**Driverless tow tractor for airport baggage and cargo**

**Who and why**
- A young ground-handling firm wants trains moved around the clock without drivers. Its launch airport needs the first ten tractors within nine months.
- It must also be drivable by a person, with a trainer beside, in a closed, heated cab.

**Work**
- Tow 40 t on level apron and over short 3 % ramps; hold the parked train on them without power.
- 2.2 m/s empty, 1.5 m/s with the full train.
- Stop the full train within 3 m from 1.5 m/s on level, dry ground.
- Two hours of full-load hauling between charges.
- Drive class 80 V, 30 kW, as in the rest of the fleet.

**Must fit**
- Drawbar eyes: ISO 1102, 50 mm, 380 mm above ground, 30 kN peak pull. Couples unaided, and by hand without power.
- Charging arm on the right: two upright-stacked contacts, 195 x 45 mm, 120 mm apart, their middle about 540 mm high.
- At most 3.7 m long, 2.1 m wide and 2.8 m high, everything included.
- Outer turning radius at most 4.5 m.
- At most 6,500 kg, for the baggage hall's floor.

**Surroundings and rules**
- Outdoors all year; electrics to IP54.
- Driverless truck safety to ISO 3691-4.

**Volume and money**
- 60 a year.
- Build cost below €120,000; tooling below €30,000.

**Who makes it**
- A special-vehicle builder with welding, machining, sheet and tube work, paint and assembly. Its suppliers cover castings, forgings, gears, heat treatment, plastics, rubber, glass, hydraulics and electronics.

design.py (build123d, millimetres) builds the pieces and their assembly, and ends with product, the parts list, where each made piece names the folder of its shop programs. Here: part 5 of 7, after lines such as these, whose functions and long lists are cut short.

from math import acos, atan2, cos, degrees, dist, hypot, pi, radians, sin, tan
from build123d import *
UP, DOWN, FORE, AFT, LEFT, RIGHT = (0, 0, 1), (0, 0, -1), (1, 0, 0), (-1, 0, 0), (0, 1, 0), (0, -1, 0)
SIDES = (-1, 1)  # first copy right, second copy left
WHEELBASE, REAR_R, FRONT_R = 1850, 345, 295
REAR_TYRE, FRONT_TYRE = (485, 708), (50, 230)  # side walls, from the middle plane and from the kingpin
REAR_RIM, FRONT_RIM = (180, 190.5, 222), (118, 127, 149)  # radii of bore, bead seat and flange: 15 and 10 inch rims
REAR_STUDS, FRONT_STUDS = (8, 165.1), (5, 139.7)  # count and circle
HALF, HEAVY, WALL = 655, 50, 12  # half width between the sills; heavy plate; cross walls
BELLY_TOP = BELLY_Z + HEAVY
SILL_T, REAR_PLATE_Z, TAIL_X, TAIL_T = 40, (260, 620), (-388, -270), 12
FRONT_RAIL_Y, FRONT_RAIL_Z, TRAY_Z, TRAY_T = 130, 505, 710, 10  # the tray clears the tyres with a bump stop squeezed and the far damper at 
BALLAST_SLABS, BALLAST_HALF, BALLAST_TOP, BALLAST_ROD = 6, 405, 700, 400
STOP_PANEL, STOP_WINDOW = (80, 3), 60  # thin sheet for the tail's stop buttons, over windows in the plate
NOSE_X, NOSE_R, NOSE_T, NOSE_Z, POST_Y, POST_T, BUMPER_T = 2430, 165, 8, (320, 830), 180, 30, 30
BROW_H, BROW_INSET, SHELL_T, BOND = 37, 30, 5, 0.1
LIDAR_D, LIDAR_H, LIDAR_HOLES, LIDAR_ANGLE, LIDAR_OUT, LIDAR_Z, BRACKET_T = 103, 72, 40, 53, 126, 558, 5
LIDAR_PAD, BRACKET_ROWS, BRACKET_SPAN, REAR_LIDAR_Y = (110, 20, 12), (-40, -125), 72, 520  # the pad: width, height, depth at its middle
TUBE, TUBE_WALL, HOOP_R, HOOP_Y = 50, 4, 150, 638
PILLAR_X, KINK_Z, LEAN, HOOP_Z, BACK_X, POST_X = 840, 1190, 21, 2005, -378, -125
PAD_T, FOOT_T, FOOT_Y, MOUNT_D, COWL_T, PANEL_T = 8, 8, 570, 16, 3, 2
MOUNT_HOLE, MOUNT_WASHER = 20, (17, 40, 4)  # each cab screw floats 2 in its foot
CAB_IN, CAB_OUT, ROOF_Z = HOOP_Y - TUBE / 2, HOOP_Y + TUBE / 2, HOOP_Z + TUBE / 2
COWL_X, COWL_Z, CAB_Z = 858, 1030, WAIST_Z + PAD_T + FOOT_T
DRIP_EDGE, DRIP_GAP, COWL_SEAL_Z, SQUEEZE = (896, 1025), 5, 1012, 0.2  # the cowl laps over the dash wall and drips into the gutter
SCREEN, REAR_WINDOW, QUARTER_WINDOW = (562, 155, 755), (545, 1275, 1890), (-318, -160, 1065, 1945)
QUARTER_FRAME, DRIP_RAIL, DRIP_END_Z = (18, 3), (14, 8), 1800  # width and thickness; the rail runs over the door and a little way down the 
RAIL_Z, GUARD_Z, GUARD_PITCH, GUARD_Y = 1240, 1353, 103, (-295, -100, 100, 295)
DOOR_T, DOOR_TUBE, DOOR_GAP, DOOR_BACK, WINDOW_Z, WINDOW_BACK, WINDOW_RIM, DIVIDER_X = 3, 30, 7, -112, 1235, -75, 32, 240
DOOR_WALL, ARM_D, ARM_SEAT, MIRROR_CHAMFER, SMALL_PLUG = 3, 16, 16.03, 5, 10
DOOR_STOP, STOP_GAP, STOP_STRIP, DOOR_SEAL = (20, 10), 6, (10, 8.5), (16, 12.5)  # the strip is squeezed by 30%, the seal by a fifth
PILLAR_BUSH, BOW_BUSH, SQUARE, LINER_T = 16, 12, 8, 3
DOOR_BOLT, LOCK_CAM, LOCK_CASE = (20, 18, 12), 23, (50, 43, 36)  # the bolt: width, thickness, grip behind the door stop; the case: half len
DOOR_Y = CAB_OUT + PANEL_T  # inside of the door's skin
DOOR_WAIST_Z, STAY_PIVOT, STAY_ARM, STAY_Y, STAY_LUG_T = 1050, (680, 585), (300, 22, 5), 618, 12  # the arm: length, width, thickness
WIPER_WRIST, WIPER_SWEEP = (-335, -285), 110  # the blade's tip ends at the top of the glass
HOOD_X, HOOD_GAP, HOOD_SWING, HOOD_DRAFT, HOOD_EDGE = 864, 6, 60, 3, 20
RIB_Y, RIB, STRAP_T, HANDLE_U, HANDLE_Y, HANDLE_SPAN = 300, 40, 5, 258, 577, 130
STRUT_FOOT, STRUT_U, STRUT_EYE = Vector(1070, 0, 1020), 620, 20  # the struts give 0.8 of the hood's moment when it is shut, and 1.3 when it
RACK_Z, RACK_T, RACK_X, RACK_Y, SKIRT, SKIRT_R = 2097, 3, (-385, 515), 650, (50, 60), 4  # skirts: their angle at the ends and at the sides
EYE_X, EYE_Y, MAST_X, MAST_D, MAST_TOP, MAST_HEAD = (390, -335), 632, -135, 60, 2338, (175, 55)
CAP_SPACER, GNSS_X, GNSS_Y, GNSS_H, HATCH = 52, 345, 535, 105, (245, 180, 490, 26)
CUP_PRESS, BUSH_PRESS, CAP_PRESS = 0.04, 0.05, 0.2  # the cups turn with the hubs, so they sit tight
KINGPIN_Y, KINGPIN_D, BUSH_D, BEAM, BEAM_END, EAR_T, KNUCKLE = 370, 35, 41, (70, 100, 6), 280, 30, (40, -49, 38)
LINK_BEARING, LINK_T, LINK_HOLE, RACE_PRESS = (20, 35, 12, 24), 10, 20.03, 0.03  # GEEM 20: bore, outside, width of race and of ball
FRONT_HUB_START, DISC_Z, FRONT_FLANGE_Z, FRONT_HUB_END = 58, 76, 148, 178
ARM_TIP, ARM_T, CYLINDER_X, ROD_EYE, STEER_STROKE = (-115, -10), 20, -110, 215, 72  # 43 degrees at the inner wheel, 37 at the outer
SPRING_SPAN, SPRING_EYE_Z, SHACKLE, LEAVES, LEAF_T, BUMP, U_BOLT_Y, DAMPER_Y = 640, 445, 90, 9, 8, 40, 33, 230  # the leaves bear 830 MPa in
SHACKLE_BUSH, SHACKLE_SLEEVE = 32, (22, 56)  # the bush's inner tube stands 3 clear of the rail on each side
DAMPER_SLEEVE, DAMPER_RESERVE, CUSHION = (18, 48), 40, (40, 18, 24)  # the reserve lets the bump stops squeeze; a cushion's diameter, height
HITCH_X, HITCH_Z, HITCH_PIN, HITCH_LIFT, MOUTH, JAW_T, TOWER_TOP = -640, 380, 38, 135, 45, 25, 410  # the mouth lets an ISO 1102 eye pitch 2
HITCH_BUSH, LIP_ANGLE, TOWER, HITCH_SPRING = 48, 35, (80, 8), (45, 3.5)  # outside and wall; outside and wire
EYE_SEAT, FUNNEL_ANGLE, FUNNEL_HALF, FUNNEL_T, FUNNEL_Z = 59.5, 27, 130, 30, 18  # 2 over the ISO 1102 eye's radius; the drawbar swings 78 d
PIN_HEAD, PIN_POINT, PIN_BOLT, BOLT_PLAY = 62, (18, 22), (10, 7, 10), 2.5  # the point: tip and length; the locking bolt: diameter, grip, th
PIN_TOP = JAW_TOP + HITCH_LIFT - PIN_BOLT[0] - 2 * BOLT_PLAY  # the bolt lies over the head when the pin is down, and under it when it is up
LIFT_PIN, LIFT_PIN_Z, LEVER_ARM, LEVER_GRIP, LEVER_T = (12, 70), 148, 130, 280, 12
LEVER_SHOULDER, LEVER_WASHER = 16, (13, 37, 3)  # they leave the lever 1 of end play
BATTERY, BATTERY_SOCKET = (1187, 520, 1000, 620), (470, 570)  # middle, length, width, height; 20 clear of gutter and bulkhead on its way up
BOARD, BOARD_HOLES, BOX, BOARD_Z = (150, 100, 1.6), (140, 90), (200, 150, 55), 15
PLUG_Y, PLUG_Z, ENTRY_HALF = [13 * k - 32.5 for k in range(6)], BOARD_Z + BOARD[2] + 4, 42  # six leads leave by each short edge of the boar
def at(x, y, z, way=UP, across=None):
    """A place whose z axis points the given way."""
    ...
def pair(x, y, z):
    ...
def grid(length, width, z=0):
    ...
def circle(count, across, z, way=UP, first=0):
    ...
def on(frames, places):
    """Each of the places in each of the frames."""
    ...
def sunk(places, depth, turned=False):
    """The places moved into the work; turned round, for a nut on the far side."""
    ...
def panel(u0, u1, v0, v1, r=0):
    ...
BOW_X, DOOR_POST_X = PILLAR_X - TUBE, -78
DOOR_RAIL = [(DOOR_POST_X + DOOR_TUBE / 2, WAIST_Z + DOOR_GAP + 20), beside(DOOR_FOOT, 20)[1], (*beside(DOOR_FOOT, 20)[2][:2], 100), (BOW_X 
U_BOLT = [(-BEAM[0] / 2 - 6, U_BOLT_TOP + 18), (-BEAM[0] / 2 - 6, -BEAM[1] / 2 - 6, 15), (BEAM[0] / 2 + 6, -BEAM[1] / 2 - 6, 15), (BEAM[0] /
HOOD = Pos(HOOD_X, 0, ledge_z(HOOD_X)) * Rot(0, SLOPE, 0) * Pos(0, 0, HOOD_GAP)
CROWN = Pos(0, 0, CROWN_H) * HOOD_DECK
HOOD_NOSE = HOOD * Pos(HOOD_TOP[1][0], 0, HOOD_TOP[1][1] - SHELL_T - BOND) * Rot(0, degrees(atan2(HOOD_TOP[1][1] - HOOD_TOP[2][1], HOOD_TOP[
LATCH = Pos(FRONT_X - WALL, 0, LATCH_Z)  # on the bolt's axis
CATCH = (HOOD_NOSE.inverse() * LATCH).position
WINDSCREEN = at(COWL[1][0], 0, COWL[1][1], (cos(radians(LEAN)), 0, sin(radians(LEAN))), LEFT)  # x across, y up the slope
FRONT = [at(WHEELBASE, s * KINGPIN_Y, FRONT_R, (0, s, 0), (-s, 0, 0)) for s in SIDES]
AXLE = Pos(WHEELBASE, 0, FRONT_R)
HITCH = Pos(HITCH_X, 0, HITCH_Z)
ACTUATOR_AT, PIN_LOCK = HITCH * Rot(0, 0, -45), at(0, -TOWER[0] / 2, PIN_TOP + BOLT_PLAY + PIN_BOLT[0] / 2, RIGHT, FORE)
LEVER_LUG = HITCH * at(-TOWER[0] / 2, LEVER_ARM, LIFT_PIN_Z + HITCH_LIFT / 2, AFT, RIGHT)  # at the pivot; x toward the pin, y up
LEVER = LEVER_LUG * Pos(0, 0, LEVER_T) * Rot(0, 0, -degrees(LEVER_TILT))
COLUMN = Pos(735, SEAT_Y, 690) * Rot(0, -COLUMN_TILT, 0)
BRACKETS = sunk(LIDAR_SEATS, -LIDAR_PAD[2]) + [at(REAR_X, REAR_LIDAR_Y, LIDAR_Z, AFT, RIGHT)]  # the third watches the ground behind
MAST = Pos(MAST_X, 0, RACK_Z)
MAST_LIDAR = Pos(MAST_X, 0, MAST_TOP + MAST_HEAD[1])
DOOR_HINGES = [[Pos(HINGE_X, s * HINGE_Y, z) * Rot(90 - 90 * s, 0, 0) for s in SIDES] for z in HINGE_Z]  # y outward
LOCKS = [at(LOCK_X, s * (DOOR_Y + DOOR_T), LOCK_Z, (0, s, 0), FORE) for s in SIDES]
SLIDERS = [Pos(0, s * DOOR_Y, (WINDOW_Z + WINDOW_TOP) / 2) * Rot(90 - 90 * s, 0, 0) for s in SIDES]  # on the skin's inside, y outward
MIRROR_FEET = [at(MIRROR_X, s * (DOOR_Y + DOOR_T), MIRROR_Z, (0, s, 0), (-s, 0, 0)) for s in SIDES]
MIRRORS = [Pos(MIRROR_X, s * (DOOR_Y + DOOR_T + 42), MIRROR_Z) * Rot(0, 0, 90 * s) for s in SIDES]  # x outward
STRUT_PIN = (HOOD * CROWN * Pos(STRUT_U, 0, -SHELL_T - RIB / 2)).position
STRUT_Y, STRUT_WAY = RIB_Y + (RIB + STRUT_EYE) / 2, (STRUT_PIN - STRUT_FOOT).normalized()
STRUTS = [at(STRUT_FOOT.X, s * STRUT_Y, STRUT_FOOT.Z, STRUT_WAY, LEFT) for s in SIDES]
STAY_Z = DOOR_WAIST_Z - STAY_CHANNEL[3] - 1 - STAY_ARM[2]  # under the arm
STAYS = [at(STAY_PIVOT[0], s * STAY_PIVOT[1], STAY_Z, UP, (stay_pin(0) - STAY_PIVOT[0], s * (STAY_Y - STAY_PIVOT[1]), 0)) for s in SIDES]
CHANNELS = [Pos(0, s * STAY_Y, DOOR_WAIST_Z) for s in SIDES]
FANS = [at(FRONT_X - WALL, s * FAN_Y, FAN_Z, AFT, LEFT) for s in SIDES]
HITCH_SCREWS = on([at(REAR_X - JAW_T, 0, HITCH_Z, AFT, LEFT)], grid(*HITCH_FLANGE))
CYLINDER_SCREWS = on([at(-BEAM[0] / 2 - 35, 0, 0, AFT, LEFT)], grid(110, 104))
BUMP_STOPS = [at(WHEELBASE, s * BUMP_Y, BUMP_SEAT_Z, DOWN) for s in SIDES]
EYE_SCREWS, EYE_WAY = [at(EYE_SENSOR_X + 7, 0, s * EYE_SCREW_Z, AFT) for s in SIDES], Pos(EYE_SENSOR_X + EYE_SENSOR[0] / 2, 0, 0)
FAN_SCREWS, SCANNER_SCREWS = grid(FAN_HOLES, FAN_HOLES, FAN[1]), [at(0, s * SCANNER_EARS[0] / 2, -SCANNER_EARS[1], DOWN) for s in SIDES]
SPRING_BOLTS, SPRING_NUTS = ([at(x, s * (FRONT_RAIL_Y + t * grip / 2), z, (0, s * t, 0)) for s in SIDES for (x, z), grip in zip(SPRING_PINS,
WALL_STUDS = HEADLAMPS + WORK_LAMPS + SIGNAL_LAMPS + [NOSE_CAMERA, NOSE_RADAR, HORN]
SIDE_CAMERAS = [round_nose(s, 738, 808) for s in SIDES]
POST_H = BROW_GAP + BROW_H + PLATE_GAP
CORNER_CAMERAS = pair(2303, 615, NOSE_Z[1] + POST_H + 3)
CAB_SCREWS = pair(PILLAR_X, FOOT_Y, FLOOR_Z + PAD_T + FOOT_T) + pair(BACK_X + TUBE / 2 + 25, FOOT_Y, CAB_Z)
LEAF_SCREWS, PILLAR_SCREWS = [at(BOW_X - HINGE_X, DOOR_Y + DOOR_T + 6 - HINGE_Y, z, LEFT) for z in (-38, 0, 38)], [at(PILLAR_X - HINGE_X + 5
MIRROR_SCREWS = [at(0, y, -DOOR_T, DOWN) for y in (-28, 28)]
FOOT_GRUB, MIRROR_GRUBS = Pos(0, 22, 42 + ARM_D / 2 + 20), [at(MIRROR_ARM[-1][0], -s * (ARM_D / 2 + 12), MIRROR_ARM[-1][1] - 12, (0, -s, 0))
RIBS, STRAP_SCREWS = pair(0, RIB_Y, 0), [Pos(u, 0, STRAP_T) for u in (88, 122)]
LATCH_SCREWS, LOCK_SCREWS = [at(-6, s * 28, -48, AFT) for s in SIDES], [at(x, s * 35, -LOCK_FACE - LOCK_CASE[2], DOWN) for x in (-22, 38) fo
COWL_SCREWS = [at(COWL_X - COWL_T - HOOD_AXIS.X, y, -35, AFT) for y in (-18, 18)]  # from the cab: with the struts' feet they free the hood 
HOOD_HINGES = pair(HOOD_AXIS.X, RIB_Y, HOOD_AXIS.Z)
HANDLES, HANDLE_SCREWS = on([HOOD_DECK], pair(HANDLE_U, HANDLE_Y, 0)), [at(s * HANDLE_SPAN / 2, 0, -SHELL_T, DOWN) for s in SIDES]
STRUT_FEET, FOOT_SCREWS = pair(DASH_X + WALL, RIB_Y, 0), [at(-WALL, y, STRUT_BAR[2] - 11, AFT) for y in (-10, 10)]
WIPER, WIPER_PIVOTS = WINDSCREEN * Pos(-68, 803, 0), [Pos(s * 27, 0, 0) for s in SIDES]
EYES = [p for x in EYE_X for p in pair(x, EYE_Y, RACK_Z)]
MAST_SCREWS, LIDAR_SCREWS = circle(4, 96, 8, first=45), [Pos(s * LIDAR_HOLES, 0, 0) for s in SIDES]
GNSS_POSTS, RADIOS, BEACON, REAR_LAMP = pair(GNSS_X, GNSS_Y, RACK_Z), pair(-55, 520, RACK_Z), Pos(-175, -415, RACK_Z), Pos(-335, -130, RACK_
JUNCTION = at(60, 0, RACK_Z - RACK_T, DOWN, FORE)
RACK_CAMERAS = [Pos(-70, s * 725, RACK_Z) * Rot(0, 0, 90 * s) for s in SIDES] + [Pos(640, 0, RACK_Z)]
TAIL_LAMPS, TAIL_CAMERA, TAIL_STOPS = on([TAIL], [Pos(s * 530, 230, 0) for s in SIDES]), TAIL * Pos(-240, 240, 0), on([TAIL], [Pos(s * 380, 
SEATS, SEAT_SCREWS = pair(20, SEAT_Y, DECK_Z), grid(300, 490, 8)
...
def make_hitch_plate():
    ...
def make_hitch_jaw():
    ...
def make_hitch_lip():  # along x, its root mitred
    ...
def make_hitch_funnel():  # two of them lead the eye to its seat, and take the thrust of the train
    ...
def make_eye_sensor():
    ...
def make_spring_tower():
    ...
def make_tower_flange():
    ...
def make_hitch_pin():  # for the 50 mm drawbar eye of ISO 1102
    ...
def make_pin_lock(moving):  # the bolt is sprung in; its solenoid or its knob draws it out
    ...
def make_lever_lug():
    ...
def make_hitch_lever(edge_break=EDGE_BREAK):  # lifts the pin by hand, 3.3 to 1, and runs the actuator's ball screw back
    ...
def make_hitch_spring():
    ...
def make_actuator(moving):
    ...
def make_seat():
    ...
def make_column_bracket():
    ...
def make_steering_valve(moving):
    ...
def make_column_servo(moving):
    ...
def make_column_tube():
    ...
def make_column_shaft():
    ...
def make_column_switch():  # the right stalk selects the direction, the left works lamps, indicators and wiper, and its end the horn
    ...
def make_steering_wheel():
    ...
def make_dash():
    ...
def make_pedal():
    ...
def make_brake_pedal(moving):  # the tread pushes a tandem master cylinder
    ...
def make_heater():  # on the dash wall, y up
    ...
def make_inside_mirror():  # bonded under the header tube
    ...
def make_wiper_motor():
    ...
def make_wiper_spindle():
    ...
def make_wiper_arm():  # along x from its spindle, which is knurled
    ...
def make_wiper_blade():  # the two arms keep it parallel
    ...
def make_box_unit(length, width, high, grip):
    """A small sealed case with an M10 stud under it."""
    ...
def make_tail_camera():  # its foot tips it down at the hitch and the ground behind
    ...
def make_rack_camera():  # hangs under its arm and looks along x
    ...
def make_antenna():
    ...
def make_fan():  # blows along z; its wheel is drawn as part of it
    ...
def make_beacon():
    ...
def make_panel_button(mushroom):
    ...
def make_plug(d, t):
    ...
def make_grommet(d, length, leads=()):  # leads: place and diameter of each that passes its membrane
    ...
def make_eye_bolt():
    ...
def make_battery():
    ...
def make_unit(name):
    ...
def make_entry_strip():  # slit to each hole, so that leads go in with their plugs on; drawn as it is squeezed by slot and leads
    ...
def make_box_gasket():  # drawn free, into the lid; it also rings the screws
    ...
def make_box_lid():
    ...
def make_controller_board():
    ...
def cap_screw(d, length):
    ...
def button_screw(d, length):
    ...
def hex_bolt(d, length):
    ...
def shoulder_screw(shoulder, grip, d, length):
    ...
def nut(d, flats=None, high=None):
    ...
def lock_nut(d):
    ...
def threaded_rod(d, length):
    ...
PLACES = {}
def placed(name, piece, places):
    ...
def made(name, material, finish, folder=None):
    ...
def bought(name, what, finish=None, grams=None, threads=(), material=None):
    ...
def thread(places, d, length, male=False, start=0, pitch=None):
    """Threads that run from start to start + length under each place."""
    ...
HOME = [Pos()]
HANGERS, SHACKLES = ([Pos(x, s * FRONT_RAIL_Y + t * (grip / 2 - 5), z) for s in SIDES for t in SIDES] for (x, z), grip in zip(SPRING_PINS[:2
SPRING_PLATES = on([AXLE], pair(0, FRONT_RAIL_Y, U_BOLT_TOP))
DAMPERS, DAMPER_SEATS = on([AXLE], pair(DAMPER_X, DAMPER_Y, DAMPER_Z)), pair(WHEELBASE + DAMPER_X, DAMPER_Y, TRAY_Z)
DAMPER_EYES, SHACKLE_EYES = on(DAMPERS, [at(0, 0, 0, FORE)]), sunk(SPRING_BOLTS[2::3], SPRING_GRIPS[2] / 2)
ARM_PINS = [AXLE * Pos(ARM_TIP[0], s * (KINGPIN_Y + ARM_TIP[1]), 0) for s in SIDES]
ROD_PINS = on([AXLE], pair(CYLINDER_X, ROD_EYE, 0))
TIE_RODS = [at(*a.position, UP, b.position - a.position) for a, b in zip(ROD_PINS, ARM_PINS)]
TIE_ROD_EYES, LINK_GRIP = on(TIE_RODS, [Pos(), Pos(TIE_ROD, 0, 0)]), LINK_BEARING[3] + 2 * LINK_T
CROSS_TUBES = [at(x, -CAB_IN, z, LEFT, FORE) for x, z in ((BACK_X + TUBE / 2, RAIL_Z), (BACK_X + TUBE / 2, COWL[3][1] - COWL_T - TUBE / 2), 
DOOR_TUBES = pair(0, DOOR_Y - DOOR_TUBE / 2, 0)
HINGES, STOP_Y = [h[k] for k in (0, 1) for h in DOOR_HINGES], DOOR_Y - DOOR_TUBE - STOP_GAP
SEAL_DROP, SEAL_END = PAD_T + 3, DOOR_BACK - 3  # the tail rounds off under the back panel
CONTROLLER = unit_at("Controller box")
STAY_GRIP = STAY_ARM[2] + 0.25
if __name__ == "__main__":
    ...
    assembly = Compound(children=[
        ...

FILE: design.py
        *placed("Front tyre", make_tyre(FRONT_TYRE, FRONT_RIM, FRONT_R, 26), FRONT),  # Front tyre
        *placed("Front wheel nut", make_wheel_nut(12), on(FRONT, circle(*FRONT_STUDS, FRONT_FLANGE_Z + 10))),  # Front wheel nut
        *placed("Steering cylinder", make_steering_cylinder(False), [AXLE * Pos(CYLINDER_X, 0, 0)]),  # Steering cylinder
        *placed("Steering rod", make_steering_cylinder(True), PLACES["Steering cylinder"]),  # Steering rod
        *placed("Cylinder screw", cap_screw(12, 30), on([AXLE], CYLINDER_SCREWS)),  # Cylinder screw
        *placed("Tie rod", make_tie_rod(), on(TIE_RODS, [Pos(0, 0, s * (LINK_GRIP - LINK_T) / 2) for s in SIDES])),  # Tie rod
        *placed("Rod race", make_link_bearing(False), ROD_PINS),  # Rod race
        *placed("Rod ball", make_link_bearing(True), ROD_PINS),  # Rod ball
        *placed("Arm race", make_link_bearing(False), ARM_PINS),  # Arm race
        *placed("Arm ball", make_link_bearing(True), ARM_PINS),  # Arm ball
        *placed("Rod pin", shoulder_screw(20, LINK_GRIP - 1, 16, 29), sunk(ROD_PINS, -LINK_GRIP / 2)),  # Rod pin
        *placed("Arm pin", shoulder_screw(20, LINK_GRIP - 1, 16, 29), sunk(ARM_PINS, -LINK_GRIP / 2)),  # Arm pin
        *placed("Link washer", ring(17, 30, 0, 3), sunk(TIE_ROD_EYES, LINK_GRIP / 2, True)),  # Link washer
        *placed("Link nut", lock_nut(16), sunk(PLACES["Link washer"], -3)),  # Link nut
        *placed("Leaf pack", make_leaf_pack(), on([AXLE], pair(0, FRONT_RAIL_Y, 0))),  # Leaf pack
        *placed("Spring plate", make_spring_plate(), SPRING_PLATES),  # Spring plate
        *placed("Spring seat", make_spring_seat(), PLACES["Leaf pack"]),  # Spring seat
        *placed("U bolt", make_u_bolt(), on(PLACES["Leaf pack"], pair(0, U_BOLT_Y, 0))),  # U bolt
        *placed("U bolt nut", lock_nut(12), on(SPRING_PLATES, grid(2 * U_BOLT[2][0], 2 * U_BOLT_Y))),  # U bolt nut
        *placed("Bump stop", make_bump_stop(), BUMP_STOPS),  # Bump stop
        *placed("Shackle", make_shackle(), SHACKLES),  # Shackle
        *placed("Shackle sleeve", ring(16.2, SHACKLE_SLEEVE[0], -SHACKLE_SLEEVE[1] / 2, SHACKLE_SLEEVE[1] / 2), SHACKLE_EYES),  # Shackle sleeve
        *placed("Shackle bush", ring(SHACKLE_SLEEVE[0], SHACKLE_BUSH, -HEAVY / 2, HEAVY / 2), SHACKLE_EYES),  # Shackle bush
        *placed("Spring bolt", hex_bolt(16, 100), SPRING_BOLTS),  # Spring bolt
        *placed("Spring nut", lock_nut(16), SPRING_NUTS),  # Spring nut
        *placed("Damper tube", make_damper(False), DAMPERS),  # Damper tube
        *placed("Damper rod", make_damper(True), DAMPERS),  # Damper rod
        *placed("Damper bush", ring(DAMPER_SLEEVE[0], 32, -16, 16), DAMPER_EYES),  # Damper bush
        *placed("Damper sleeve", ring(12.2, DAMPER_SLEEVE[0], -DAMPER_SLEEVE[1] / 2, DAMPER_SLEEVE[1] / 2), DAMPER_EYES),  # Damper sleeve
        *placed("Damper bolt", hex_bolt(12, 140), sunk(DAMPER_EYES, -DAMPER_SLEEVE[1] / 2)),  # Damper bolt
        *placed("Eye nut", lock_nut(12), sunk(DAMPER_EYES, DAMPER_SLEEVE[1] / 2 + BEAM[0], True)),  # Eye nut
        *placed("Lower cushion", make_cushion(), sunk(DAMPER_SEATS, TRAY_T, True)),  # Lower cushion
        *placed("Upper cushion", make_cushion(), DAMPER_SEATS),  # Upper cushion
        *placed("Damper washer", ring(13, 44, 0, 4), sunk(DAMPER_SEATS, -CUSHION[1])),  # Damper washer
        *placed("Damper nut", lock_nut(12), sunk(PLACES["Damper washer"], -4)),  # Damper nut
        *placed("Hitch plate", make_hitch_plate(), [HITCH]),  # Hitch plate
        *placed("Hitch jaw", make_hitch_jaw(), [HITCH * Pos(0, 0, s * (MOUTH + JAW_T / 2)) for s in SIDES]),  # Hitch jaw
        *placed("Hitch lip", make_hitch_lip(), [HITCH * Pos(-55, 0, s * (MOUTH + 7.5)) * Rot(90 - 90 * s, 0, 0) * Rot(0, 0, 180) * Rot(0, -LIP_ANGLE, 0) for s in SIDES]),  # Hitch lip
        *placed("Hitch funnel", make_hitch_funnel(), [HITCH * Pos(0, 0, s * FUNNEL_Z) * Rot(90 - 90 * s, 0, 0) for s in SIDES]),  # Hitch funnel
        *placed("Spring tower", make_spring_tower(), [HITCH]),  # Spring tower
        *placed("Tower flange", make_tower_flange(), [ACTUATOR_AT]),  # Tower flange
        *placed("Lever lug", make_lever_lug(), [LEVER_LUG]),  # Lever lug
        *placed("Hitch bush", ring(HITCH_PIN, HITCH_BUSH + BUSH_PRESS, -JAW_T / 2, JAW_T / 2), PLACES["Hitch jaw"]),  # Hitch bush
        *placed("Eye sensor", make_eye_sensor(), [HITCH]),  # Eye sensor
        *placed("Eye screw", cap_screw(5, 20), on([HITCH], EYE_SCREWS)),  # Eye screw
        *placed("Hitch pin", make_hitch_pin(), [HITCH]),  # Hitch pin
        *placed("Lifting pin", round_bar(*LIFT_PIN), [HITCH * at((LIFT_PIN[1] - PIN_HEAD) / 2, 0, LIFT_PIN_Z, AFT)]),  # Lifting pin
        *placed("Hitch lever", make_hitch_lever(), [LEVER]),  # Hitch lever
        *placed("Lever screw", shoulder_screw(12, LEVER_SHOULDER, 10, 12), sunk([LEVER], -LEVER_SHOULDER)),  # Lever screw
        *placed("Lever washer", ring(*LEVER_WASHER[:2], -LEVER_WASHER[2], 0), PLACES["Lever screw"]),  # Lever washer
        *placed("Lock solenoid", make_pin_lock(False), [HITCH * PIN_LOCK]),  # Lock solenoid
        *placed("Locking bolt", make_pin_lock(True), [HITCH * PIN_LOCK]),  # Locking bolt
        *placed("Hitch spring", make_hitch_spring(), [HITCH * Pos(0, 0, PIN_TOP)]),  # Hitch spring
        *placed("Actuator", make_actuator(False), [ACTUATOR_AT]),  # Actuator
        *placed("Actuator rod", make_actuator(True), [ACTUATOR_AT]),  # Actuator rod
        *placed("Actuator screw", cap_screw(8, 20), on([ACTUATOR_AT], ACTUATOR_SCREWS)),  # Actuator screw
        *placed("Hitch screw", cap_screw(20, 60), HITCH_SCREWS),  # Hitch screw
        *placed("Tail lamp", make_box_unit(150, 90, 35, TAIL_T + 6), TAIL_LAMPS),  # Tail lamp
        *placed("Tail camera", make_tail_camera(), [TAIL_CAMERA]),  # Tail camera
        *placed("Stop button", make_panel_button(True), TAIL_STOPS + [DASH_STOP]),  # Stop button
        *placed("Key switch", make_panel_button(False), [KEY_SWITCH]),  # Key switch
        *placed("Parking switch", make_panel_button(False), [PARK_SWITCH]),  # Parking switch
        *placed("Panel nut", nut(22, 28, 6), sunk(TAIL_STOPS, STOP_PANEL[1], True) + sunk([DASH_STOP, KEY_SWITCH, PARK_SWITCH], 3, True)),  # Panel nut
        *placed("Battery", make_battery(), [Pos(BATTERY[0], 0, BELLY_TOP)]),  # Battery
        *placed("Battery screw", cap_screw(12, 30), BATTERY_SCREWS),  # Battery screw
        *placed("Inverter", make_unit("Inverter"), [unit_at("Inverter")]),  # Inverter
        *placed("Contactor box", make_unit("Contactor box"), [unit_at("Contactor box")]),  # Contactor box
        *placed("Converter", make_unit("Converter"), [unit_at("Converter")]),  # Converter
        *placed("Buffer battery", make_unit("Buffer battery"), [unit_at("Buffer battery")]),  # Buffer battery
        *placed("Computer", make_unit("Computer"), [unit_at("Computer")]),  # Computer
        *placed("Pump unit", make_unit("Pump unit"), [unit_at("Pump unit")]),  # Pump unit
        *placed("Brake unit", make_unit("Brake unit"), [unit_at("Brake unit")]),  # Brake unit
        *placed("Inertial unit", make_unit("Inertial unit"), [unit_at("Inertial unit")]),  # Inertial unit
        *placed("Safety relay", make_unit("Safety relay"), [unit_at("Safety relay")]),  # Safety relay
        *placed("Servo contactor", make_unit("Servo contactor"), [unit_at("Servo contactor")]),  # Servo contactor
        *placed("Stop receiver", make_unit("Stop receiver"), [unit_at("Stop receiver")]),  # Stop receiver
        *placed("Controller box", make_unit("Controller box"), [CONTROLLER]),  # Controller box
        *placed("Unit screw", cap_screw(8, 16), UNIT_SCREWS),  # Unit screw
        *placed("Fan", make_fan(), FANS),  # Fan
        *placed("Fan screw", cap_screw(4, 45), on(FANS, FAN_SCREWS)),  # Fan screw
        *placed("Controller board", make_controller_board(), [CONTROLLER * Pos(0, 0, BOARD_Z)]),  # Controller board
        *placed("Board screw", cap_screw(3, 8), on([CONTROLLER], grid(*BOARD_HOLES, BOARD_Z + BOARD[2]))),  # Board screw
        *placed("Entry strip", make_entry_strip(), [CONTROLLER * at(s * BOX[0] / 2, 0, PLUG_Z, (s, 0, 0), (0, s, 0)) for s in SIDES]),  # Entry strip
        *placed("Box gasket", make_box_gasket(), [CONTROLLER]),  # Box gasket
        *placed("Box lid", make_box_lid(), [CONTROLLER]),  # Box lid
        *placed("Lid screw", cap_screw(4, 12), on([CONTROLLER], LID_SCREWS)),  # Lid screw
        *placed("Seat", make_seat(), SEATS),  # Seat
        *placed("Seat screw", cap_screw(8, 20), on(SEATS, SEAT_SCREWS)),  # Seat screw
        *placed("Pedal", make_pedal(), PEDALS[:1]),  # Pedal
        *placed("Master cylinder", make_brake_pedal(False), PEDALS[1:]),  # Master cylinder
        *placed("Brake pedal", make_brake_pedal(True), PEDALS[1:]),  # Brake pedal
        *placed("Pedal screw", cap_screw(8, 20), FLOOR_SCREWS),  # Pedal screw
        *placed("Heater", make_heater(), [HEATER_AT]),  # Heater
        *placed("Heater screw", button_screw(6, 12), on([HEATER_AT], HEATER_SCREWS)),  # Heater screw
        *placed("Column bracket", make_column_bracket(), HOME),  # Column bracket
        *placed("Column bracket screw", cap_screw(10, 25), BRACKET_BOLTS),  # Column bracket screw

        *placed("Steering valve", make_steering_valve(False), [COLUMN]),  # Steering valve
        *placed("Valve spool", make_steering_valve(True), [COLUMN]),  # Valve spool
        *placed("Column servo", make_column_servo(False), [COLUMN]),  # Column servo
        *placed("Servo output", make_column_servo(True), [COLUMN]),  # Servo output
        *placed("Servo screw", cap_screw(8, 35), on([COLUMN], SERVO_SCREWS)),  # Servo screw
        *placed("Column tube", make_column_tube(), [COLUMN]),  # Column tube
        *placed("Column shaft", make_column_shaft(), [COLUMN]),  # Column shaft
        *placed("Column pin", round_bar(6, 30), sunk([COLUMN * COLUMN_PIN], 30)),  # Column pin
        *placed("Column set screw", threaded_rod(8, 20), [COLUMN * COLUMN_GRUB]),  # Column set screw
        *placed("Column switch", make_column_switch(), [COLUMN]),  # Column switch
        *placed("Switch set screw", threaded_rod(8, 20), [COLUMN * STALK_GRUB]),  # Switch set screw
        *placed("Column inner ring", ring(20, 27, 0, 12), [COLUMN * Pos(0, 0, 428)]),  # Column inner ring
        *placed("Column outer ring", ring(27, 42, 0, 12), PLACES["Column inner ring"]),  # Column outer ring
        *placed("Steering wheel", make_steering_wheel(), [COLUMN]),  # Steering wheel
        *placed("Wheel pin", round_bar(6, 60), sunk([COLUMN * WHEEL_PIN], 60)),  # Wheel pin
        *placed("Dash", make_dash(), HOME),  # Dash
        *placed("Dash screw", button_screw(6, 12), DASH_SCREWS),  # Dash screw
        *placed("Display", make_box_unit(100, 170, 22, 3), [DISPLAY]),  # Display
        *placed("Release bush", make_hood_release(False), [RELEASE]),  # Release bush
        *placed("Release knob", make_hood_release(True), [RELEASE]),  # Release knob
        *placed("Hoop", make_hoop(), pair(0, HOOP_Y, 0)),  # Hoop
        *placed("Pillar bush", make_pillar_bush(), sunk(on(HINGES, PILLAR_SCREWS), 6)),  # Pillar bush
        *placed("Cab post", make_cab_post(), [Pos(x, s * HOOP_Y, CAB_Z) for s in SIDES for x in (BACK_X + TUBE / 2, POST_X)]),  # Cab post
        *placed("Cross tube", make_cross_tube(), CROSS_TUBES),  # Cross tube
        *placed("Cab foot", make_cab_foot(), [c * Rot(0, 0, 90 - 90 * s) for c, s in zip(CAB_SCREWS[:2], SIDES)]),  # Cab foot
        *placed("Rear foot", make_rear_foot(), [c * Pos(0, 0, -FOOT_T * (s < 0)) * Rot(90 - 90 * s, 0, 0) for c, s in zip(CAB_SCREWS[2:], SIDES)]),  # Rear foot
        *placed("Cab pad", make_cab_pad(), CAB_SCREWS),  # Cab pad
        *placed("Cab washer", ring(*MOUNT_WASHER[:2], 0, MOUNT_WASHER[2]), CAB_SCREWS),  # Cab washer
        *placed("Cab screw", shoulder_screw(MOUNT_D, MOUNT_WASHER[2] + FOOT_T + PAD_T, 12, 18), sunk(CAB_SCREWS, -MOUNT_WASHER[2])),  # Cab screw
        *placed("Cab shell", make_cab_shell(), HOME),  # Cab shell
        *placed("Cowl plug", make_plug(SMALL_PLUG, COWL_T), [COWL_PLUG]),  # Cowl plug
        *placed("Header plug", make_plug(SMALL_PLUG, COWL_T + 0.2), HEADER_PLUGS),  # Header plug
        *placed("Back panel", make_back_panel(), HOME),  # Back panel
        *placed("Quarter panel", make_quarter_panel(), pair(0, CAB_OUT + PANEL_T / 2, 0)),  # Quarter panel
        *placed("Quarter frame", make_quarter_frame(), pair(0, DOOR_Y + QUARTER_FRAME[1] / 2, 0)),  # Quarter frame
        *placed("Drip rail", make_drip_rail(), pair(0, CAB_OUT + DRIP_RAIL[0] / 2, 0)),  # Drip rail
        *placed("Back seal", make_edge_seal(2 * DOOR_Y + 8, SEAL_DROP), [Pos(BACK_X - PANEL_T / 2, 0, CAB_Z - FOOT_T) * Rot(0, 0, 90)]),  # Back seal
        *placed("Side seal", make_edge_seal(SEAL_END - BACK_X - 4, PAD_T), pair((SEAL_END + BACK_X + 4) / 2, CAB_OUT + PANEL_T / 2, CAB_Z - FOOT_T)),  # Side seal
        *placed("Pillar seal", make_pillar_seal(), pair(0, HOOP_Y, 0)),  # Pillar seal
        *placed("Guard upright", make_guard_upright(), [Pos(BACK_X + 27, y, RAIL_Z + TUBE / 2) for y in GUARD_Y]),  # Guard upright
        *placed("Guard bar", make_guard_bar(), [at(BACK_X + 39, -CAB_IN, GUARD_Z + k * GUARD_PITCH, LEFT) for k in range(6)]),  # Guard bar
        *placed("Door stop", make_door_stop(), pair(POST_X + TUBE / 2, STOP_Y - DOOR_STOP[1] / 2, CAB_Z)),  # Door stop
        *placed("Stay lug", make_stay_lug(), [Pos(0, 0, STAY_Z - STAY_LUG_T / 2) * Rot(90 - 90 * s, 0, 0) for s in SIDES]),  # Stay lug
        *placed("Stop strip", make_stop_strip(True), pair(POST_X + TUBE / 2, STOP_Y + STOP_STRIP[1] / 2, 0)),  # Stop strip
        *placed("Lower stop strip", make_stop_strip(False), PLACES["Stop strip"]),  # Lower stop strip
        *placed("Door seal", make_door_seal(), pair(0, DOOR_Y - DOOR_TUBE / 2 - 3, 0)),  # Door seal
        *placed("Grab rail", make_grab_rail(), [Pos(PILLAR_X, s * CAB_IN, KINK_Z) * Rot(0, -90 - LEAN, 0) * Pos(470, 0, 0) * Rot(90 * s, 0, 0) for s in SIDES]),  # Grab rail
        *placed("Rack foot", make_rack_foot(), sunk(EYES, RACK_Z - ROOF_Z)),  # Rack foot
        *placed("Windscreen frame", make_windscreen_frame(), [WINDSCREEN]),  # Windscreen frame
        *placed("Windscreen", make_pane(screen_pane(12)), [WINDSCREEN]),  # Windscreen
        *placed("Rear window", make_pane(panel(-REAR_WINDOW[0] - 15, REAR_WINDOW[0] + 15, REAR_WINDOW[1] - 15, REAR_WINDOW[2] + 15, 40)), [at(BACK_X - PANEL_T, 0, 0, AFT, RIGHT)]),  # Rear window
        *placed("Quarter glass", make_pane(panel(*(v + 8 * s for v, s in zip(QUARTER_WINDOW, SIDES * 2)), 12)), [at(0, s * (CAB_OUT - 2.5) + 2.5, 0, RIGHT, FORE) for s in SIDES]),  # Quarter glass
        *placed("Wiper motor", make_wiper_motor(), [WIPER]),  # Wiper motor
        *placed("Wiper nut", nut(16, 22, 6), on([WIPER], WIPER_PIVOTS)),  # Wiper nut
        *placed("Wiper spindle", make_wiper_spindle(), on([WIPER], WIPER_PIVOTS)),  # Wiper spindle
        *placed("Wiper arm", make_wiper_arm(), on(PLACES["Wiper spindle"], [Rot(0, 0, degrees(atan2(*WIPER_WRIST[::-1])))])),  # Wiper arm
        *placed("Wiper blade", make_wiper_blade(), [WIPER * Pos(*WIPER_WRIST, 0)]),  # Wiper blade
        *placed("Inside mirror", make_inside_mirror(), [MIRROR_INSIDE]),  # Inside mirror
        *placed("Door skin", make_door_skin(), pair(0, DOOR_Y + DOOR_T / 2, 0)),  # Door skin
        *placed("Door bow", make_door_bow(), DOOR_TUBES),  # Door bow
        *placed("Bow bush", make_bow_bush(), sunk(on(HINGES, LEAF_SCREWS), 6 + DOOR_T)),  # Bow bush
        *placed("Door rail", make_door_rail(), DOOR_TUBES),  # Door rail
        *placed("Door post", make_door_post(), on(DOOR_TUBES, [Pos(DOOR_POST_X, 0, DOOR_RAIL[0][1] - DOOR_TUBE / 2)])),  # Door post
        *placed("Door waist", make_door_waist(), on(DOOR_TUBES, [at(DOOR_POST_X + DOOR_TUBE / 2, 0, DOOR_WAIST_Z, FORE, LEFT)])),  # Door waist
        *placed("Door liner", make_door_liner(), pair(0, DOOR_Y - DOOR_TUBE - 1.5, 0)),  # Door liner
        *placed("Window frame", make_window_frame(), pair(0, DOOR_Y + DOOR_T + 2, 0)),  # Window frame
        *placed("Door glass", make_door_glass(), pair(0, DOOR_Y + DOOR_T - 2.5, 0)),  # Door glass
        *placed("Window channel", make_slider("channel"), SLIDERS),  # Window channel
        *placed("Sliding glass", make_slider("glass"), SLIDERS),  # Sliding glass
        *placed("Window catch", make_slider("catch"), SLIDERS),  # Window catch
        *placed("Upper pillar leaf", make_hinge_leaf(False), DOOR_HINGES[0]),  # Upper pillar leaf
        *placed("Upper door leaf", make_hinge_leaf(True), DOOR_HINGES[0]),  # Upper door leaf
        *placed("Lower pillar leaf", make_hinge_leaf(False), DOOR_HINGES[1]),  # Lower pillar leaf
        *placed("Lower door leaf", make_hinge_leaf(True), DOOR_HINGES[1]),  # Lower door leaf
        *placed("Leaf screw", button_screw(6, 20), on(HINGES, LEAF_SCREWS)),  # Leaf screw
        *placed("Pillar screw", button_screw(8, 20), on(HINGES, PILLAR_SCREWS)),  # Pillar screw
        *placed("Stay bush", make_bow_bush(), sunk(STAY_SCREWS, 8)),  # Stay bush
        *placed("Right stay channel", make_stay_channel(-1), CHANNELS[:1]),  # Right stay channel
        *placed("Left stay channel", make_stay_channel(1), CHANNELS[1:]),  # Left stay channel
        *placed("Stay buffer", make_stay_buffer(), CHANNELS),  # Stay buffer
        *placed("Stay arm", make_stay_arm(), STAYS),  # Stay arm
        *placed("Stay screw", cap_screw(6, 20), STAY_SCREWS),  # Stay screw
        *placed("Stay pin", shoulder_screw(12, STAY_GRIP, 10, 12), sunk(STAYS, -STAY_GRIP)),  # Stay pin
        *placed("Lock body", make_lock_body(), LOCKS),  # Lock body
        *placed("Lock handle", make_lock_handle(), LOCKS),  # Lock handle
        *placed("Lock nut", nut(22, 28, 6), sunk(LOCKS, DOOR_T, True)),  # Lock nut
        *placed("Lock bush", make_bow_bush(), on(LOCKS, sunk(LOCK_SCREWS, LOCK_CASE[2] + LINER_T))),  # Lock bush
        *placed("Lock case", make_slam_lock("case"), LOCKS),  # Lock case
        *placed("Lock bolt", make_slam_lock("bolt"), LOCKS),  # Lock bolt
        *placed("Inside lever", make_slam_lock("lever"), LOCKS),  # Inside lever
        *placed("Case screw", cap_screw(6, 50), on(LOCKS, LOCK_SCREWS)),  # Case screw
        *placed("Mirror foot", make_mirror_foot(), MIRROR_FEET),  # Mirror foot
        *placed("Mirror screw", cap_screw(8, 16), on(MIRROR_FEET, MIRROR_SCREWS)),  # Mirror screw
        *placed("Mirror arm", make_mirror_arm(), MIRRORS),  # Mirror arm
        *placed("Arm set screw", threaded_rod(8, 20), on(MIRROR_FEET, [FOOT_GRUB])),  # Arm set screw
        *placed("Mirror set screw", threaded_rod(6, 12), [arm * screw for arm, screw in zip(MIRRORS, MIRROR_GRUBS)]),  # Mirror set screw
        *placed("Right mirror", make_mirror(-1), MIRRORS[:1]),  # Right mirror
        *placed("Left mirror", make_mirror(1), MIRRORS[1:]),  # Left mirror
        *placed("Hood", make_hood(), [HOOD]),  # Hood
        *placed("Hood rib", make_hood_rib(), on([HOOD * CROWN], sunk(RIBS, SHELL_T + RIB / 2))),  # Hood rib
        *placed("Cowl leaf", make_hood_hinge(False), HOOD_HINGES),  # Cowl leaf
        *placed("Hood strap", make_hood_hinge(True), on([HOOD * CROWN], RIBS)),  # Hood strap
        *placed("Cowl screw", button_screw(6, 10), on(HOOD_HINGES, COWL_SCREWS)),  # Cowl screw
        *placed("Strap screw", button_screw(8, 25), on(PLACES["Hood strap"], STRAP_SCREWS)),  # Strap screw
        *placed("Handle", make_handle(), on([HOOD], HANDLES)),  # Handle
        *placed("Handle screw", button_screw(6, 16), on(PLACES["Handle"], HANDLE_SCREWS)),  # Handle screw
        *placed("Striker", make_striker(), [HOOD_NOSE * Pos(CATCH.X, 0, 0)]),  # Striker
        *placed("Latch case", make_hood_latch(False), [LATCH]),  # Latch case
        *placed("Latch bolt", make_hood_latch(True), [LATCH]),  # Latch bolt
        *placed("Latch screw", cap_screw(8, 16), on([LATCH], LATCH_SCREWS)),  # Latch screw
        *placed("Hood seal", make_hood_seal(), [HOOD * Pos(0, 0, HOOD_GAP / (1 - SQUEEZE) / 2 - HOOD_GAP) * Rot(90 - 90 * s, 0, 0) for s in SIDES]),  # Hood seal
        *placed("Strut foot", make_strut_foot(), STRUT_FEET),  # Strut foot
        *placed("Foot screw", cap_screw(8, 25), on(STRUT_FEET, FOOT_SCREWS)),  # Foot screw
        *placed("Strut tube", make_gas_strut(True), STRUTS),  # Strut tube
        *placed("Strut rod", make_gas_strut(False), STRUTS),  # Strut rod
        *placed("Lower strut pin", shoulder_screw(10, STRUT_EYE, 8, 13), [at(STRUT_FOOT.X, s * (STRUT_Y + STRUT_EYE / 2), STRUT_FOOT.Z, (0, s, 0)) for s in SIDES]),  # Lower strut pin
        *placed("Upper strut pin", shoulder_screw(10, STRUT_EYE, 8, 13), [at(STRUT_PIN.X, s * (STRUT_Y + STRUT_EYE / 2), STRUT_PIN.Z, (0, s, 0)) for s in SIDES]),  # Upper strut pin
        *placed("Rack", make_rack(), [Pos(0, 0, RACK_Z)]),  # Rack
        *placed("Eye bolt", make_eye_bolt(), EYES),  # Eye bolt
        *placed("Hatch", make_hatch(), [Pos(HATCH[0], 0, RACK_Z)]),  # Hatch
        *placed("Side camera arm", make_side_camera_arm(), RACK_CAMERAS[:2]),  # Side camera arm
        *placed("Front camera arm", make_front_camera_arm(), RACK_CAMERAS[2:]),  # Front camera arm
        *placed("Rack camera", make_rack_camera(), RACK_CAMERAS[:2]),  # Rack camera
        *placed("Front camera", make_rack_camera(), RACK_CAMERAS[2:]),  # Front camera
        *placed("Mast plate", make_mast_plate(), [MAST]),  # Mast plate
        *placed("Mast foot", make_mast_foot(), [MAST]),  # Mast foot
        *placed("Mast tube", make_mast_tube(), [MAST]),  # Mast tube
        *placed("Mast head", make_mast_head(), [MAST_LIDAR]),  # Mast head
        *placed("Mast screw", cap_screw(6, 20), on([MAST], MAST_SCREWS)),  # Mast screw
        *placed("Lidar screw", cap_screw(6, 65), on([MAST_LIDAR], sunk(LIDAR_SCREWS, MAST_HEAD[1], True))),  # Lidar screw
        *placed("Cap spacer", make_cap_spacer(), sunk([MAST_LIDAR], -LIDAR_H)),  # Cap spacer
        *placed("Mast cap", make_mast_cap(), sunk([MAST_LIDAR], -LIDAR_H - CAP_SPACER)),  # Mast cap
        *placed("Mast cap screw", cap_screw(6, 80), sunk(PLACES["Mast cap"], -18)),  # Mast cap screw
        *placed("Antenna post", make_antenna_post(), GNSS_POSTS),  # Antenna post
        *placed("Post screw", cap_screw(8, 16), sunk(GNSS_POSTS, RACK_T, True)),  # Post screw
        *placed("Antenna", make_antenna(), sunk(GNSS_POSTS, -GNSS_H)),  # Antenna
        *placed("Radio", make_box_unit(135, 125, 62, RACK_T), RADIOS),  # Radio
        *placed("Beacon", make_beacon(), [BEACON]),  # Beacon
        *placed("Reversing alarm", make_box_unit(60, 110, 30, RACK_T), [REAR_LAMP]),  # Reversing alarm
        *placed("Roof junction", make_box_unit(200, 160, 45, RACK_T), [JUNCTION]),  # Roof junction
        *placed("Loom grommet", make_grommet(50, WALL), WALL_WAYS + [DECK_WAY]),  # Loom grommet
        *placed("Tray grommet", make_grommet(50, TRAY_T, [(-8, 0, 7)]), TRAY_WAYS[:1]),  # Tray grommet
        *placed("Sensor grommet", make_grommet(50, TRAY_T, [(-8, 0, 7), (8, 0, 6)]), TRAY_WAYS[1:2]),  # Sensor grommet
        *placed("Hose grommet", make_grommet(50, TRAY_T, [(0, s * 12, 10) for s in SIDES]), TRAY_WAYS[2:]),  # Hose grommet
        *placed("Tail grommet", make_grommet(24, TAIL_T), [TAIL_WAY] + SONAR_WAYS),  # Tail grommet
        *placed("Roof grommet", make_grommet(24, COWL_T, [(0, 0, 12)]), [ROOF_WAY]),  # Roof grommet
        *placed("Skirt grommet", make_grommet(24, RACK_T), SKIRT_WAYS),  # Skirt grommet
        *placed("Lidar grommet", make_grommet(16, BRACKET_T + LIDAR_PAD[2] + NOSE_T + 0.3), on(BRACKETS[:2], [BRACKET_WAY])),  # Lidar grommet
        *placed("Antenna grommet", make_grommet(10, RACK_T), RACK_WAYS),  # Antenna grommet
        *placed("Edge grommet", make_grommet(10, NOSE_T + 0.15), EDGE_WAYS),  # Edge grommet
        *placed("Wall nut", lock_nut(10), sunk(WALL_STUDS, WALL, True)),  # Wall nut
        *placed("Brow nut", lock_nut(10), sunk(CORNER_CAMERAS, 3 + POST_H + NOSE_T, True)),  # Brow nut
        *placed("Rack nut", lock_nut(10), sunk(RADIOS + [BEACON, REAR_LAMP, JUNCTION], RACK_T, True) + sunk(RACK_CAMERAS, -4)),  # Rack nut
        *placed("Tail nut", lock_nut(10), sunk(TAIL_LAMPS + [TAIL_CAMERA], TAIL_T, True)),  # Tail nut
        *placed("Dash nut", lock_nut(10), sunk([DISPLAY, RELEASE], 3, True)),  # Dash nut
        *placed("Camera nut", lock_nut(10), sunk(SIDE_CAMERAS, NOSE_T + 0.27, True)),  # Camera nut
    ])

    STEEL, STRONG, ALUMINIUM = "mild steel S235", "structural steel S355", "aluminium 6061-T6"
    YELLOW, GREY, BLACK, ZINC = "#e6ac2a paint", "#38383a paint", "#232325 paint", "zinc steel"
    pieces = {}  # screws in tapped holes and the ballast's nuts go in with threadlocker, axle flanges and caps with sealant; the kingpins are greased by their nipples
    for material, finish, names in [
        (STEEL, GREY, "Belly, Sill, Cab floor, Rear rail, Rear plate, Seat box, Tail, Stop panel, Scanner shelf, Right fender, Left fender, Arch strut, Dash wall, Gutter, Bulkhead, Front wall, Tray, Front rail, Outrigger, Spring hanger, Ballast slab, Column bracket, Dash, Strut foot, Guard bar, Guard upright, Grab rail"),
        (STEEL, YELLOW, "Right side body, Left side body, Recess plate, Hoop, Cab post, Cross tube, Cab foot, Rear foot, Cab shell, Back panel, Quarter panel, Quarter frame, Drip rail, Windscreen frame, Door skin, Door bow, Door rail, Door post, Door waist, Door stop, Stay lug, Pillar bush, Bow bush"),
        (STEEL, BLACK, "Nose plate, Nose shelf, Nose post, Centre panel, Camera post, Plate post, Brow post, Lidar pad, Bumper, Lidar bracket, Kingpin cap, Rack foot, Rack, Mast plate, Hatch, Side camera arm, Front camera arm, Mirror arm, Column tube"),
        (STRONG, BLACK, "Axle flange, Axle tube, Spindle, Saddle, Beam, Ear, Cylinder pad, Steering arm, Caliper plate, Tie rod, Spring plate, Spring seat, Shackle, Hitch plate, Hitch jaw, Hitch lip, Hitch funnel, Spring tower, Tower flange, Lever lug, Hitch lever"),
        ("steel C45", "blackened steel", "Rear hub, Front hub, Column shaft"),
        ("alloy steel 42CrMo4", "blackened steel", "Drive flange, Half shaft, Kingpin, Hitch pin"), ("alloy steel 42CrMo4", BLACK, "Knuckle"),
        ("stainless steel 304", "chrome", "Axle cap"),
        (ALUMINIUM, BLACK, "Corner cap, Mast foot, Mast tube, Mast head, Mast cap, Mirror foot, Window frame"),
        (ALUMINIUM, "aluminium", "Corner plate, Cap spacer, Antenna post, Box lid, Hood rib"),
        ("ABS", YELLOW, "Hood"), ("ABS", BLACK, "Brow"), ("ABS", "#55555a plastic", "Door liner"), ("phenolic laminate", "#38383a plastic", "Charging plate"), ("copper", "copper", "Charging bar, Terminal"),
        ("rubber", "black rubber", "Cab pad, Box gasket"), ("FR4", "green", "Controller board"),
    ]:
        for name in names.split(", "):
            pieces |= made(name, material, finish)
    pieces |= made("Lock bush", STEEL, YELLOW, "bow_bush") | made("Stay bush", STEEL, YELLOW, "bow_bush")
    for what, finish, names in [
        ("ISO4762 M3x8", ZINC, "Board screw"), ("ISO4762 M4x12", ZINC, "Lid screw"), ("ISO4762 M4x45", ZINC, "Fan screw"), ("ISO4762 M6x50", ZINC, "Case screw"), ("ISO4762 M5x12", ZINC, "Cap screw"), ("ISO4762 M5x16", ZINC, "Sensor screw"), ("ISO4762 M5x20", ZINC, "Eye screw"),
        ("ISO4762 M6x20", "blackened steel", "Mast screw, Stay screw"), ("ISO4762 M6x65", ZINC, "Lidar screw"), ("ISO4762 M8x16", ZINC, "Unit screw, Mirror screw, Post screw, Latch screw, Scanner screw"),
        ("ISO4762 M8x20", ZINC, "Actuator screw, Seat screw, Pedal screw"), ("ISO4762 M8x25", ZINC, "Foot screw"), ("ISO4762 M8x25 12.9", "blackened steel", "Disc screw"), ("ISO4762 M8x35", ZINC, "Servo screw"),
        ("ISO4762 M8x75", ZINC, "Parking brake screw"), ("ISO4762 M8x16", "blackened steel", "Bracket screw"),
        ("ISO4762 M10x25", ZINC, "Column bracket screw"), ("ISO4762 M16x45 12.9", "blackened steel", "Caliper screw"), ("ISO4762 M8x45 12.9", "blackened steel", "Drive screw"), ("ISO4762 M12x20 12.9", "blackened steel", "Drum brake screw"), ("ISO4762 M12x30", ZINC, "Battery screw, Cylinder screw"),
        ("ISO4762 M12x35", ZINC, "Motor screw"), ("ISO4762 M12x40 12.9", "blackened steel", "Flange screw"), ("ISO4762 M12x50", ZINC, "Bumper screw"), ("ISO4762 M20x60", ZINC, "Hitch screw"),
        ("ISO7380 M6x10", ZINC, "Cowl screw"), ("ISO7380 M6x12", ZINC, "Dash screw, Heater screw, Plate screw"), ("ISO7380 M6x16", "blackened steel", "Handle screw, Brow screw"), ("ISO7380 M6x20", "blackened steel", "Leaf screw"), ("ISO7380 M6x40", "blackened steel", "Corner cap screw"),
        ("ISO4762 M6x80", "blackened steel", "Mast cap screw"), ("ISO7380 M8x20", ZINC, "Pillar screw"), ("ISO7380 M8x25", ZINC, "Strap screw"), ("ISO7380 M8x25", "blackened steel", "Charging plate screw"), ("ISO10642 M8x45", "steel", "Bar screw"),
        ("ISO4017 M16x40", ZINC, "Nose bolt"), ("ISO4017 M16x100", ZINC, "Spring bolt"), ("ISO4017 M16x110", ZINC, "Saddle bolt"), ("ISO4026 M10x25", ZINC, "Lock screw"),
        ("ISO4026 M8x20", "blackened steel", "Column set screw, Switch set screw, Arm set screw"), ("ISO4026 M6x12", "blackened steel", "Mirror set screw"), ("ISO2338 6x30", "steel", "Column pin"), ("ISO2338 6x60", "steel", "Wheel pin"), ("ISO7089 M8", "blackened steel", "Charging plate washer"),
        ("ISO8748 heavy coiled spring pin 10 x 40", "steel", "Drive dowel"), ("ISO8748 heavy coiled spring pin 12 x 32", "steel", "Flange pin"), ("ISO2338 12x70", "steel", "Lifting pin"), ("ISO4017 M12x140", ZINC, "Damper bolt"), ("ISO7089 M16", ZINC, "Link washer"), (f"ROD M20x{BALLAST_ROD}", ZINC, "Ballast rod"), ("ISO4032 M8", "steel", "Bar nut"),
        ("ISO7040 M10", ZINC, "Wall nut, Brow nut, Rack nut, Tail nut, Dash nut, Camera nut"), ("ISO7040 M12", ZINC, "U bolt nut, Damper nut, Eye nut"), ("ISO7040 M16", ZINC, "Spring nut, Link nut"),
        ("ISO4032 M20", ZINC, "Ballast nut"), ("ISO7093 washer 6.4 x 18", ZINC, "Brow washer"), ("ISO7093 washer 13 x 37", ZINC, "Lever washer"), ("ISO7094 washer 13 x 44", ZINC, "Damper washer"), ("plain washer 17 x 40 x 4", ZINC, "Cab washer"),
        ("DIN6796 conical spring washer 8.4 x 18 x 2, drawn pressed flat", "steel", "Bar washer"), ("tinned copper cable lug 50 mm2, hole 8.4", "tin", "Cable lug"), ("tab washer MB13", "steel", "Rear tab washer"), ("tab washer MB6", "steel", "Front tab washer"),
        ("BEARING 6004", "steel", "Column inner ring, Column outer ring"), ("tapered roller bearing 32015", "steel", "Rear inner cone, Rear inner cup"), ("tapered roller bearing 32013", "steel", "Rear outer cone, Rear outer cup"),
        ("tapered roller bearing 30208", "steel", "Front inner cone, Front inner cup"), ("tapered roller bearing 30206", "steel", "Front outer cone, Front outer cup"),
        ("sealed kingpin thrust bearing 35 x 52 x 12", "steel", "Thrust race, Thrust seat"), ("bronze bush 35 x 41 x 25 with grease hole and grooves", "bronze", "Kingpin bush"),
        ("sealed maintenance-free spherical plain bearing GEEM 20 2RS", "steel", "Rod race, Rod ball, Arm race, Arm ball"),
        ("hardened steel bush 38 x 48 x 25", "steel", "Hitch bush"), ("hub cap 62", "chrome", "Hub cap"), ("diametric magnet 15 x 4, N42", "nickel", "Sensor magnet"),
    ]:
        for name in names.split(", "):
            pieces |= bought(name, what, finish)
    for name in ("Windscreen", "Rear window", "Quarter glass", "Door glass"):
        pieces |= bought(name, f"safety glass 5 mm, {name.lower()}", "clear", material="glass")
    for name, what, finish, grams in [
        ("Inverter", "motor inverter 80 V 900 A peak, IP65, with heat sink and fan", "aluminium", 14000),
        ("Contactor box", "contactor box 80 V, IP65: isolator, main fuse 500 A, three branch fuses 25 A, precharge, two contactors with mirror contacts", "black plastic", 4800),
        ("Converter", "isolated DC-DC converter 80 V to 24 V 1500 W, IP65", "aluminium", 3500), ("Buffer battery", "sealed buffer battery 24 V 30 Ah with protection, thermistor, main relay and fused outlets", "dark grey plastic", 7500),
        ("Computer", "sealed driving computer 24 V 120 W with RTK receiver and network switch", "black paint", 5500), ("Pump unit", "steering pump unit 80 V 1.5 kW with tank, CAN control and relief valve at 100 bar", "black paint", 19000),
        ("Brake unit", "electro-hydraulic brake booster 24 V, two circuits, with push-through from the pedal", "aluminium", 5500), ("Inertial unit", "inertial unit 24 V 2 W", "red paint", 200),
        ("Safety relay", "configurable two-channel safety relay 24 V, PL d, with CAN, in a sealed case", "yellow plastic", 800), ("Servo contactor", "sealed contactor 24 V 50 A with mirror contact", "black plastic", 450),
        ("Stop receiver", "radio emergency stop receiver 24 V 3 W, two channels, PL d, with its hand transmitter", "yellow plastic", 350), ("Fan", "axial fan 120 x 38, 24 V 25 W, 370 m3/h, IP68, with guard", "black plastic", 400),
        ("Scanner", "outdoor safety laser scanner 24 V 10 W, PL d, 4 m protective field", "#19191a plastic", 1150),
    ]:
        pieces |= bought(name, what, finish, grams)
    STUD = lambda length: thread(HOME, 10, length, True)
    REDUCER, TRACTION, LIDAR = "drive axle reducer 25:1 with differential", "permanent-magnet motor 80 V 30 kW, 500 N m peak, with encoder and thermistor", "3D lidar 24 V 10 W"
    CYLINDER, SERVO, VALVE = "double-ended steering cylinder 63/35 x 144", "column servo 24 V 500 W with 16:1 worm and torque sensor", "rotary steering valve 80 cm3"
    PARK, DAMPER, ACTUATOR = "spring-applied multi-disc parking brake 24 V 60 W, 400 N m", "telescopic damper, 120 stroke, with a rubber-bushed eye", "ball-screw linear actuator 24 V 1000 N, 135 stroke, with end switches"
    HINGE, STRAP, GAS, LOCK = "cab door torque hinge 10 N m", "strap hinge", "gas strut 200 N with end damping", "lever handle with lock and centring spring"
    SLAM, SLIDER, PEDAL = "slam latch with sprung bolt and inside lever", "sliding window with flocked rubber channel and friction catch", "floor brake pedal with return spring, tandem master cylinder and switch"
    PIN_BOLT_UNIT, STAY, SILENT = "solenoid locking bolt 24 V 24 W, sprung shut, with hand knob and position switch", "heavy sliding door stay with rubber buffer", "bonded rubber bush 16 x 32 x 56"
    CATCHER, PULL, WIPER_DRIVE, WIPER_SET = "hood latch with sprung bolt", "pull knob with Bowden cable", "wiper motor 24 V 30 W with CAN and two spindles", "pantograph wiper arms with blade"
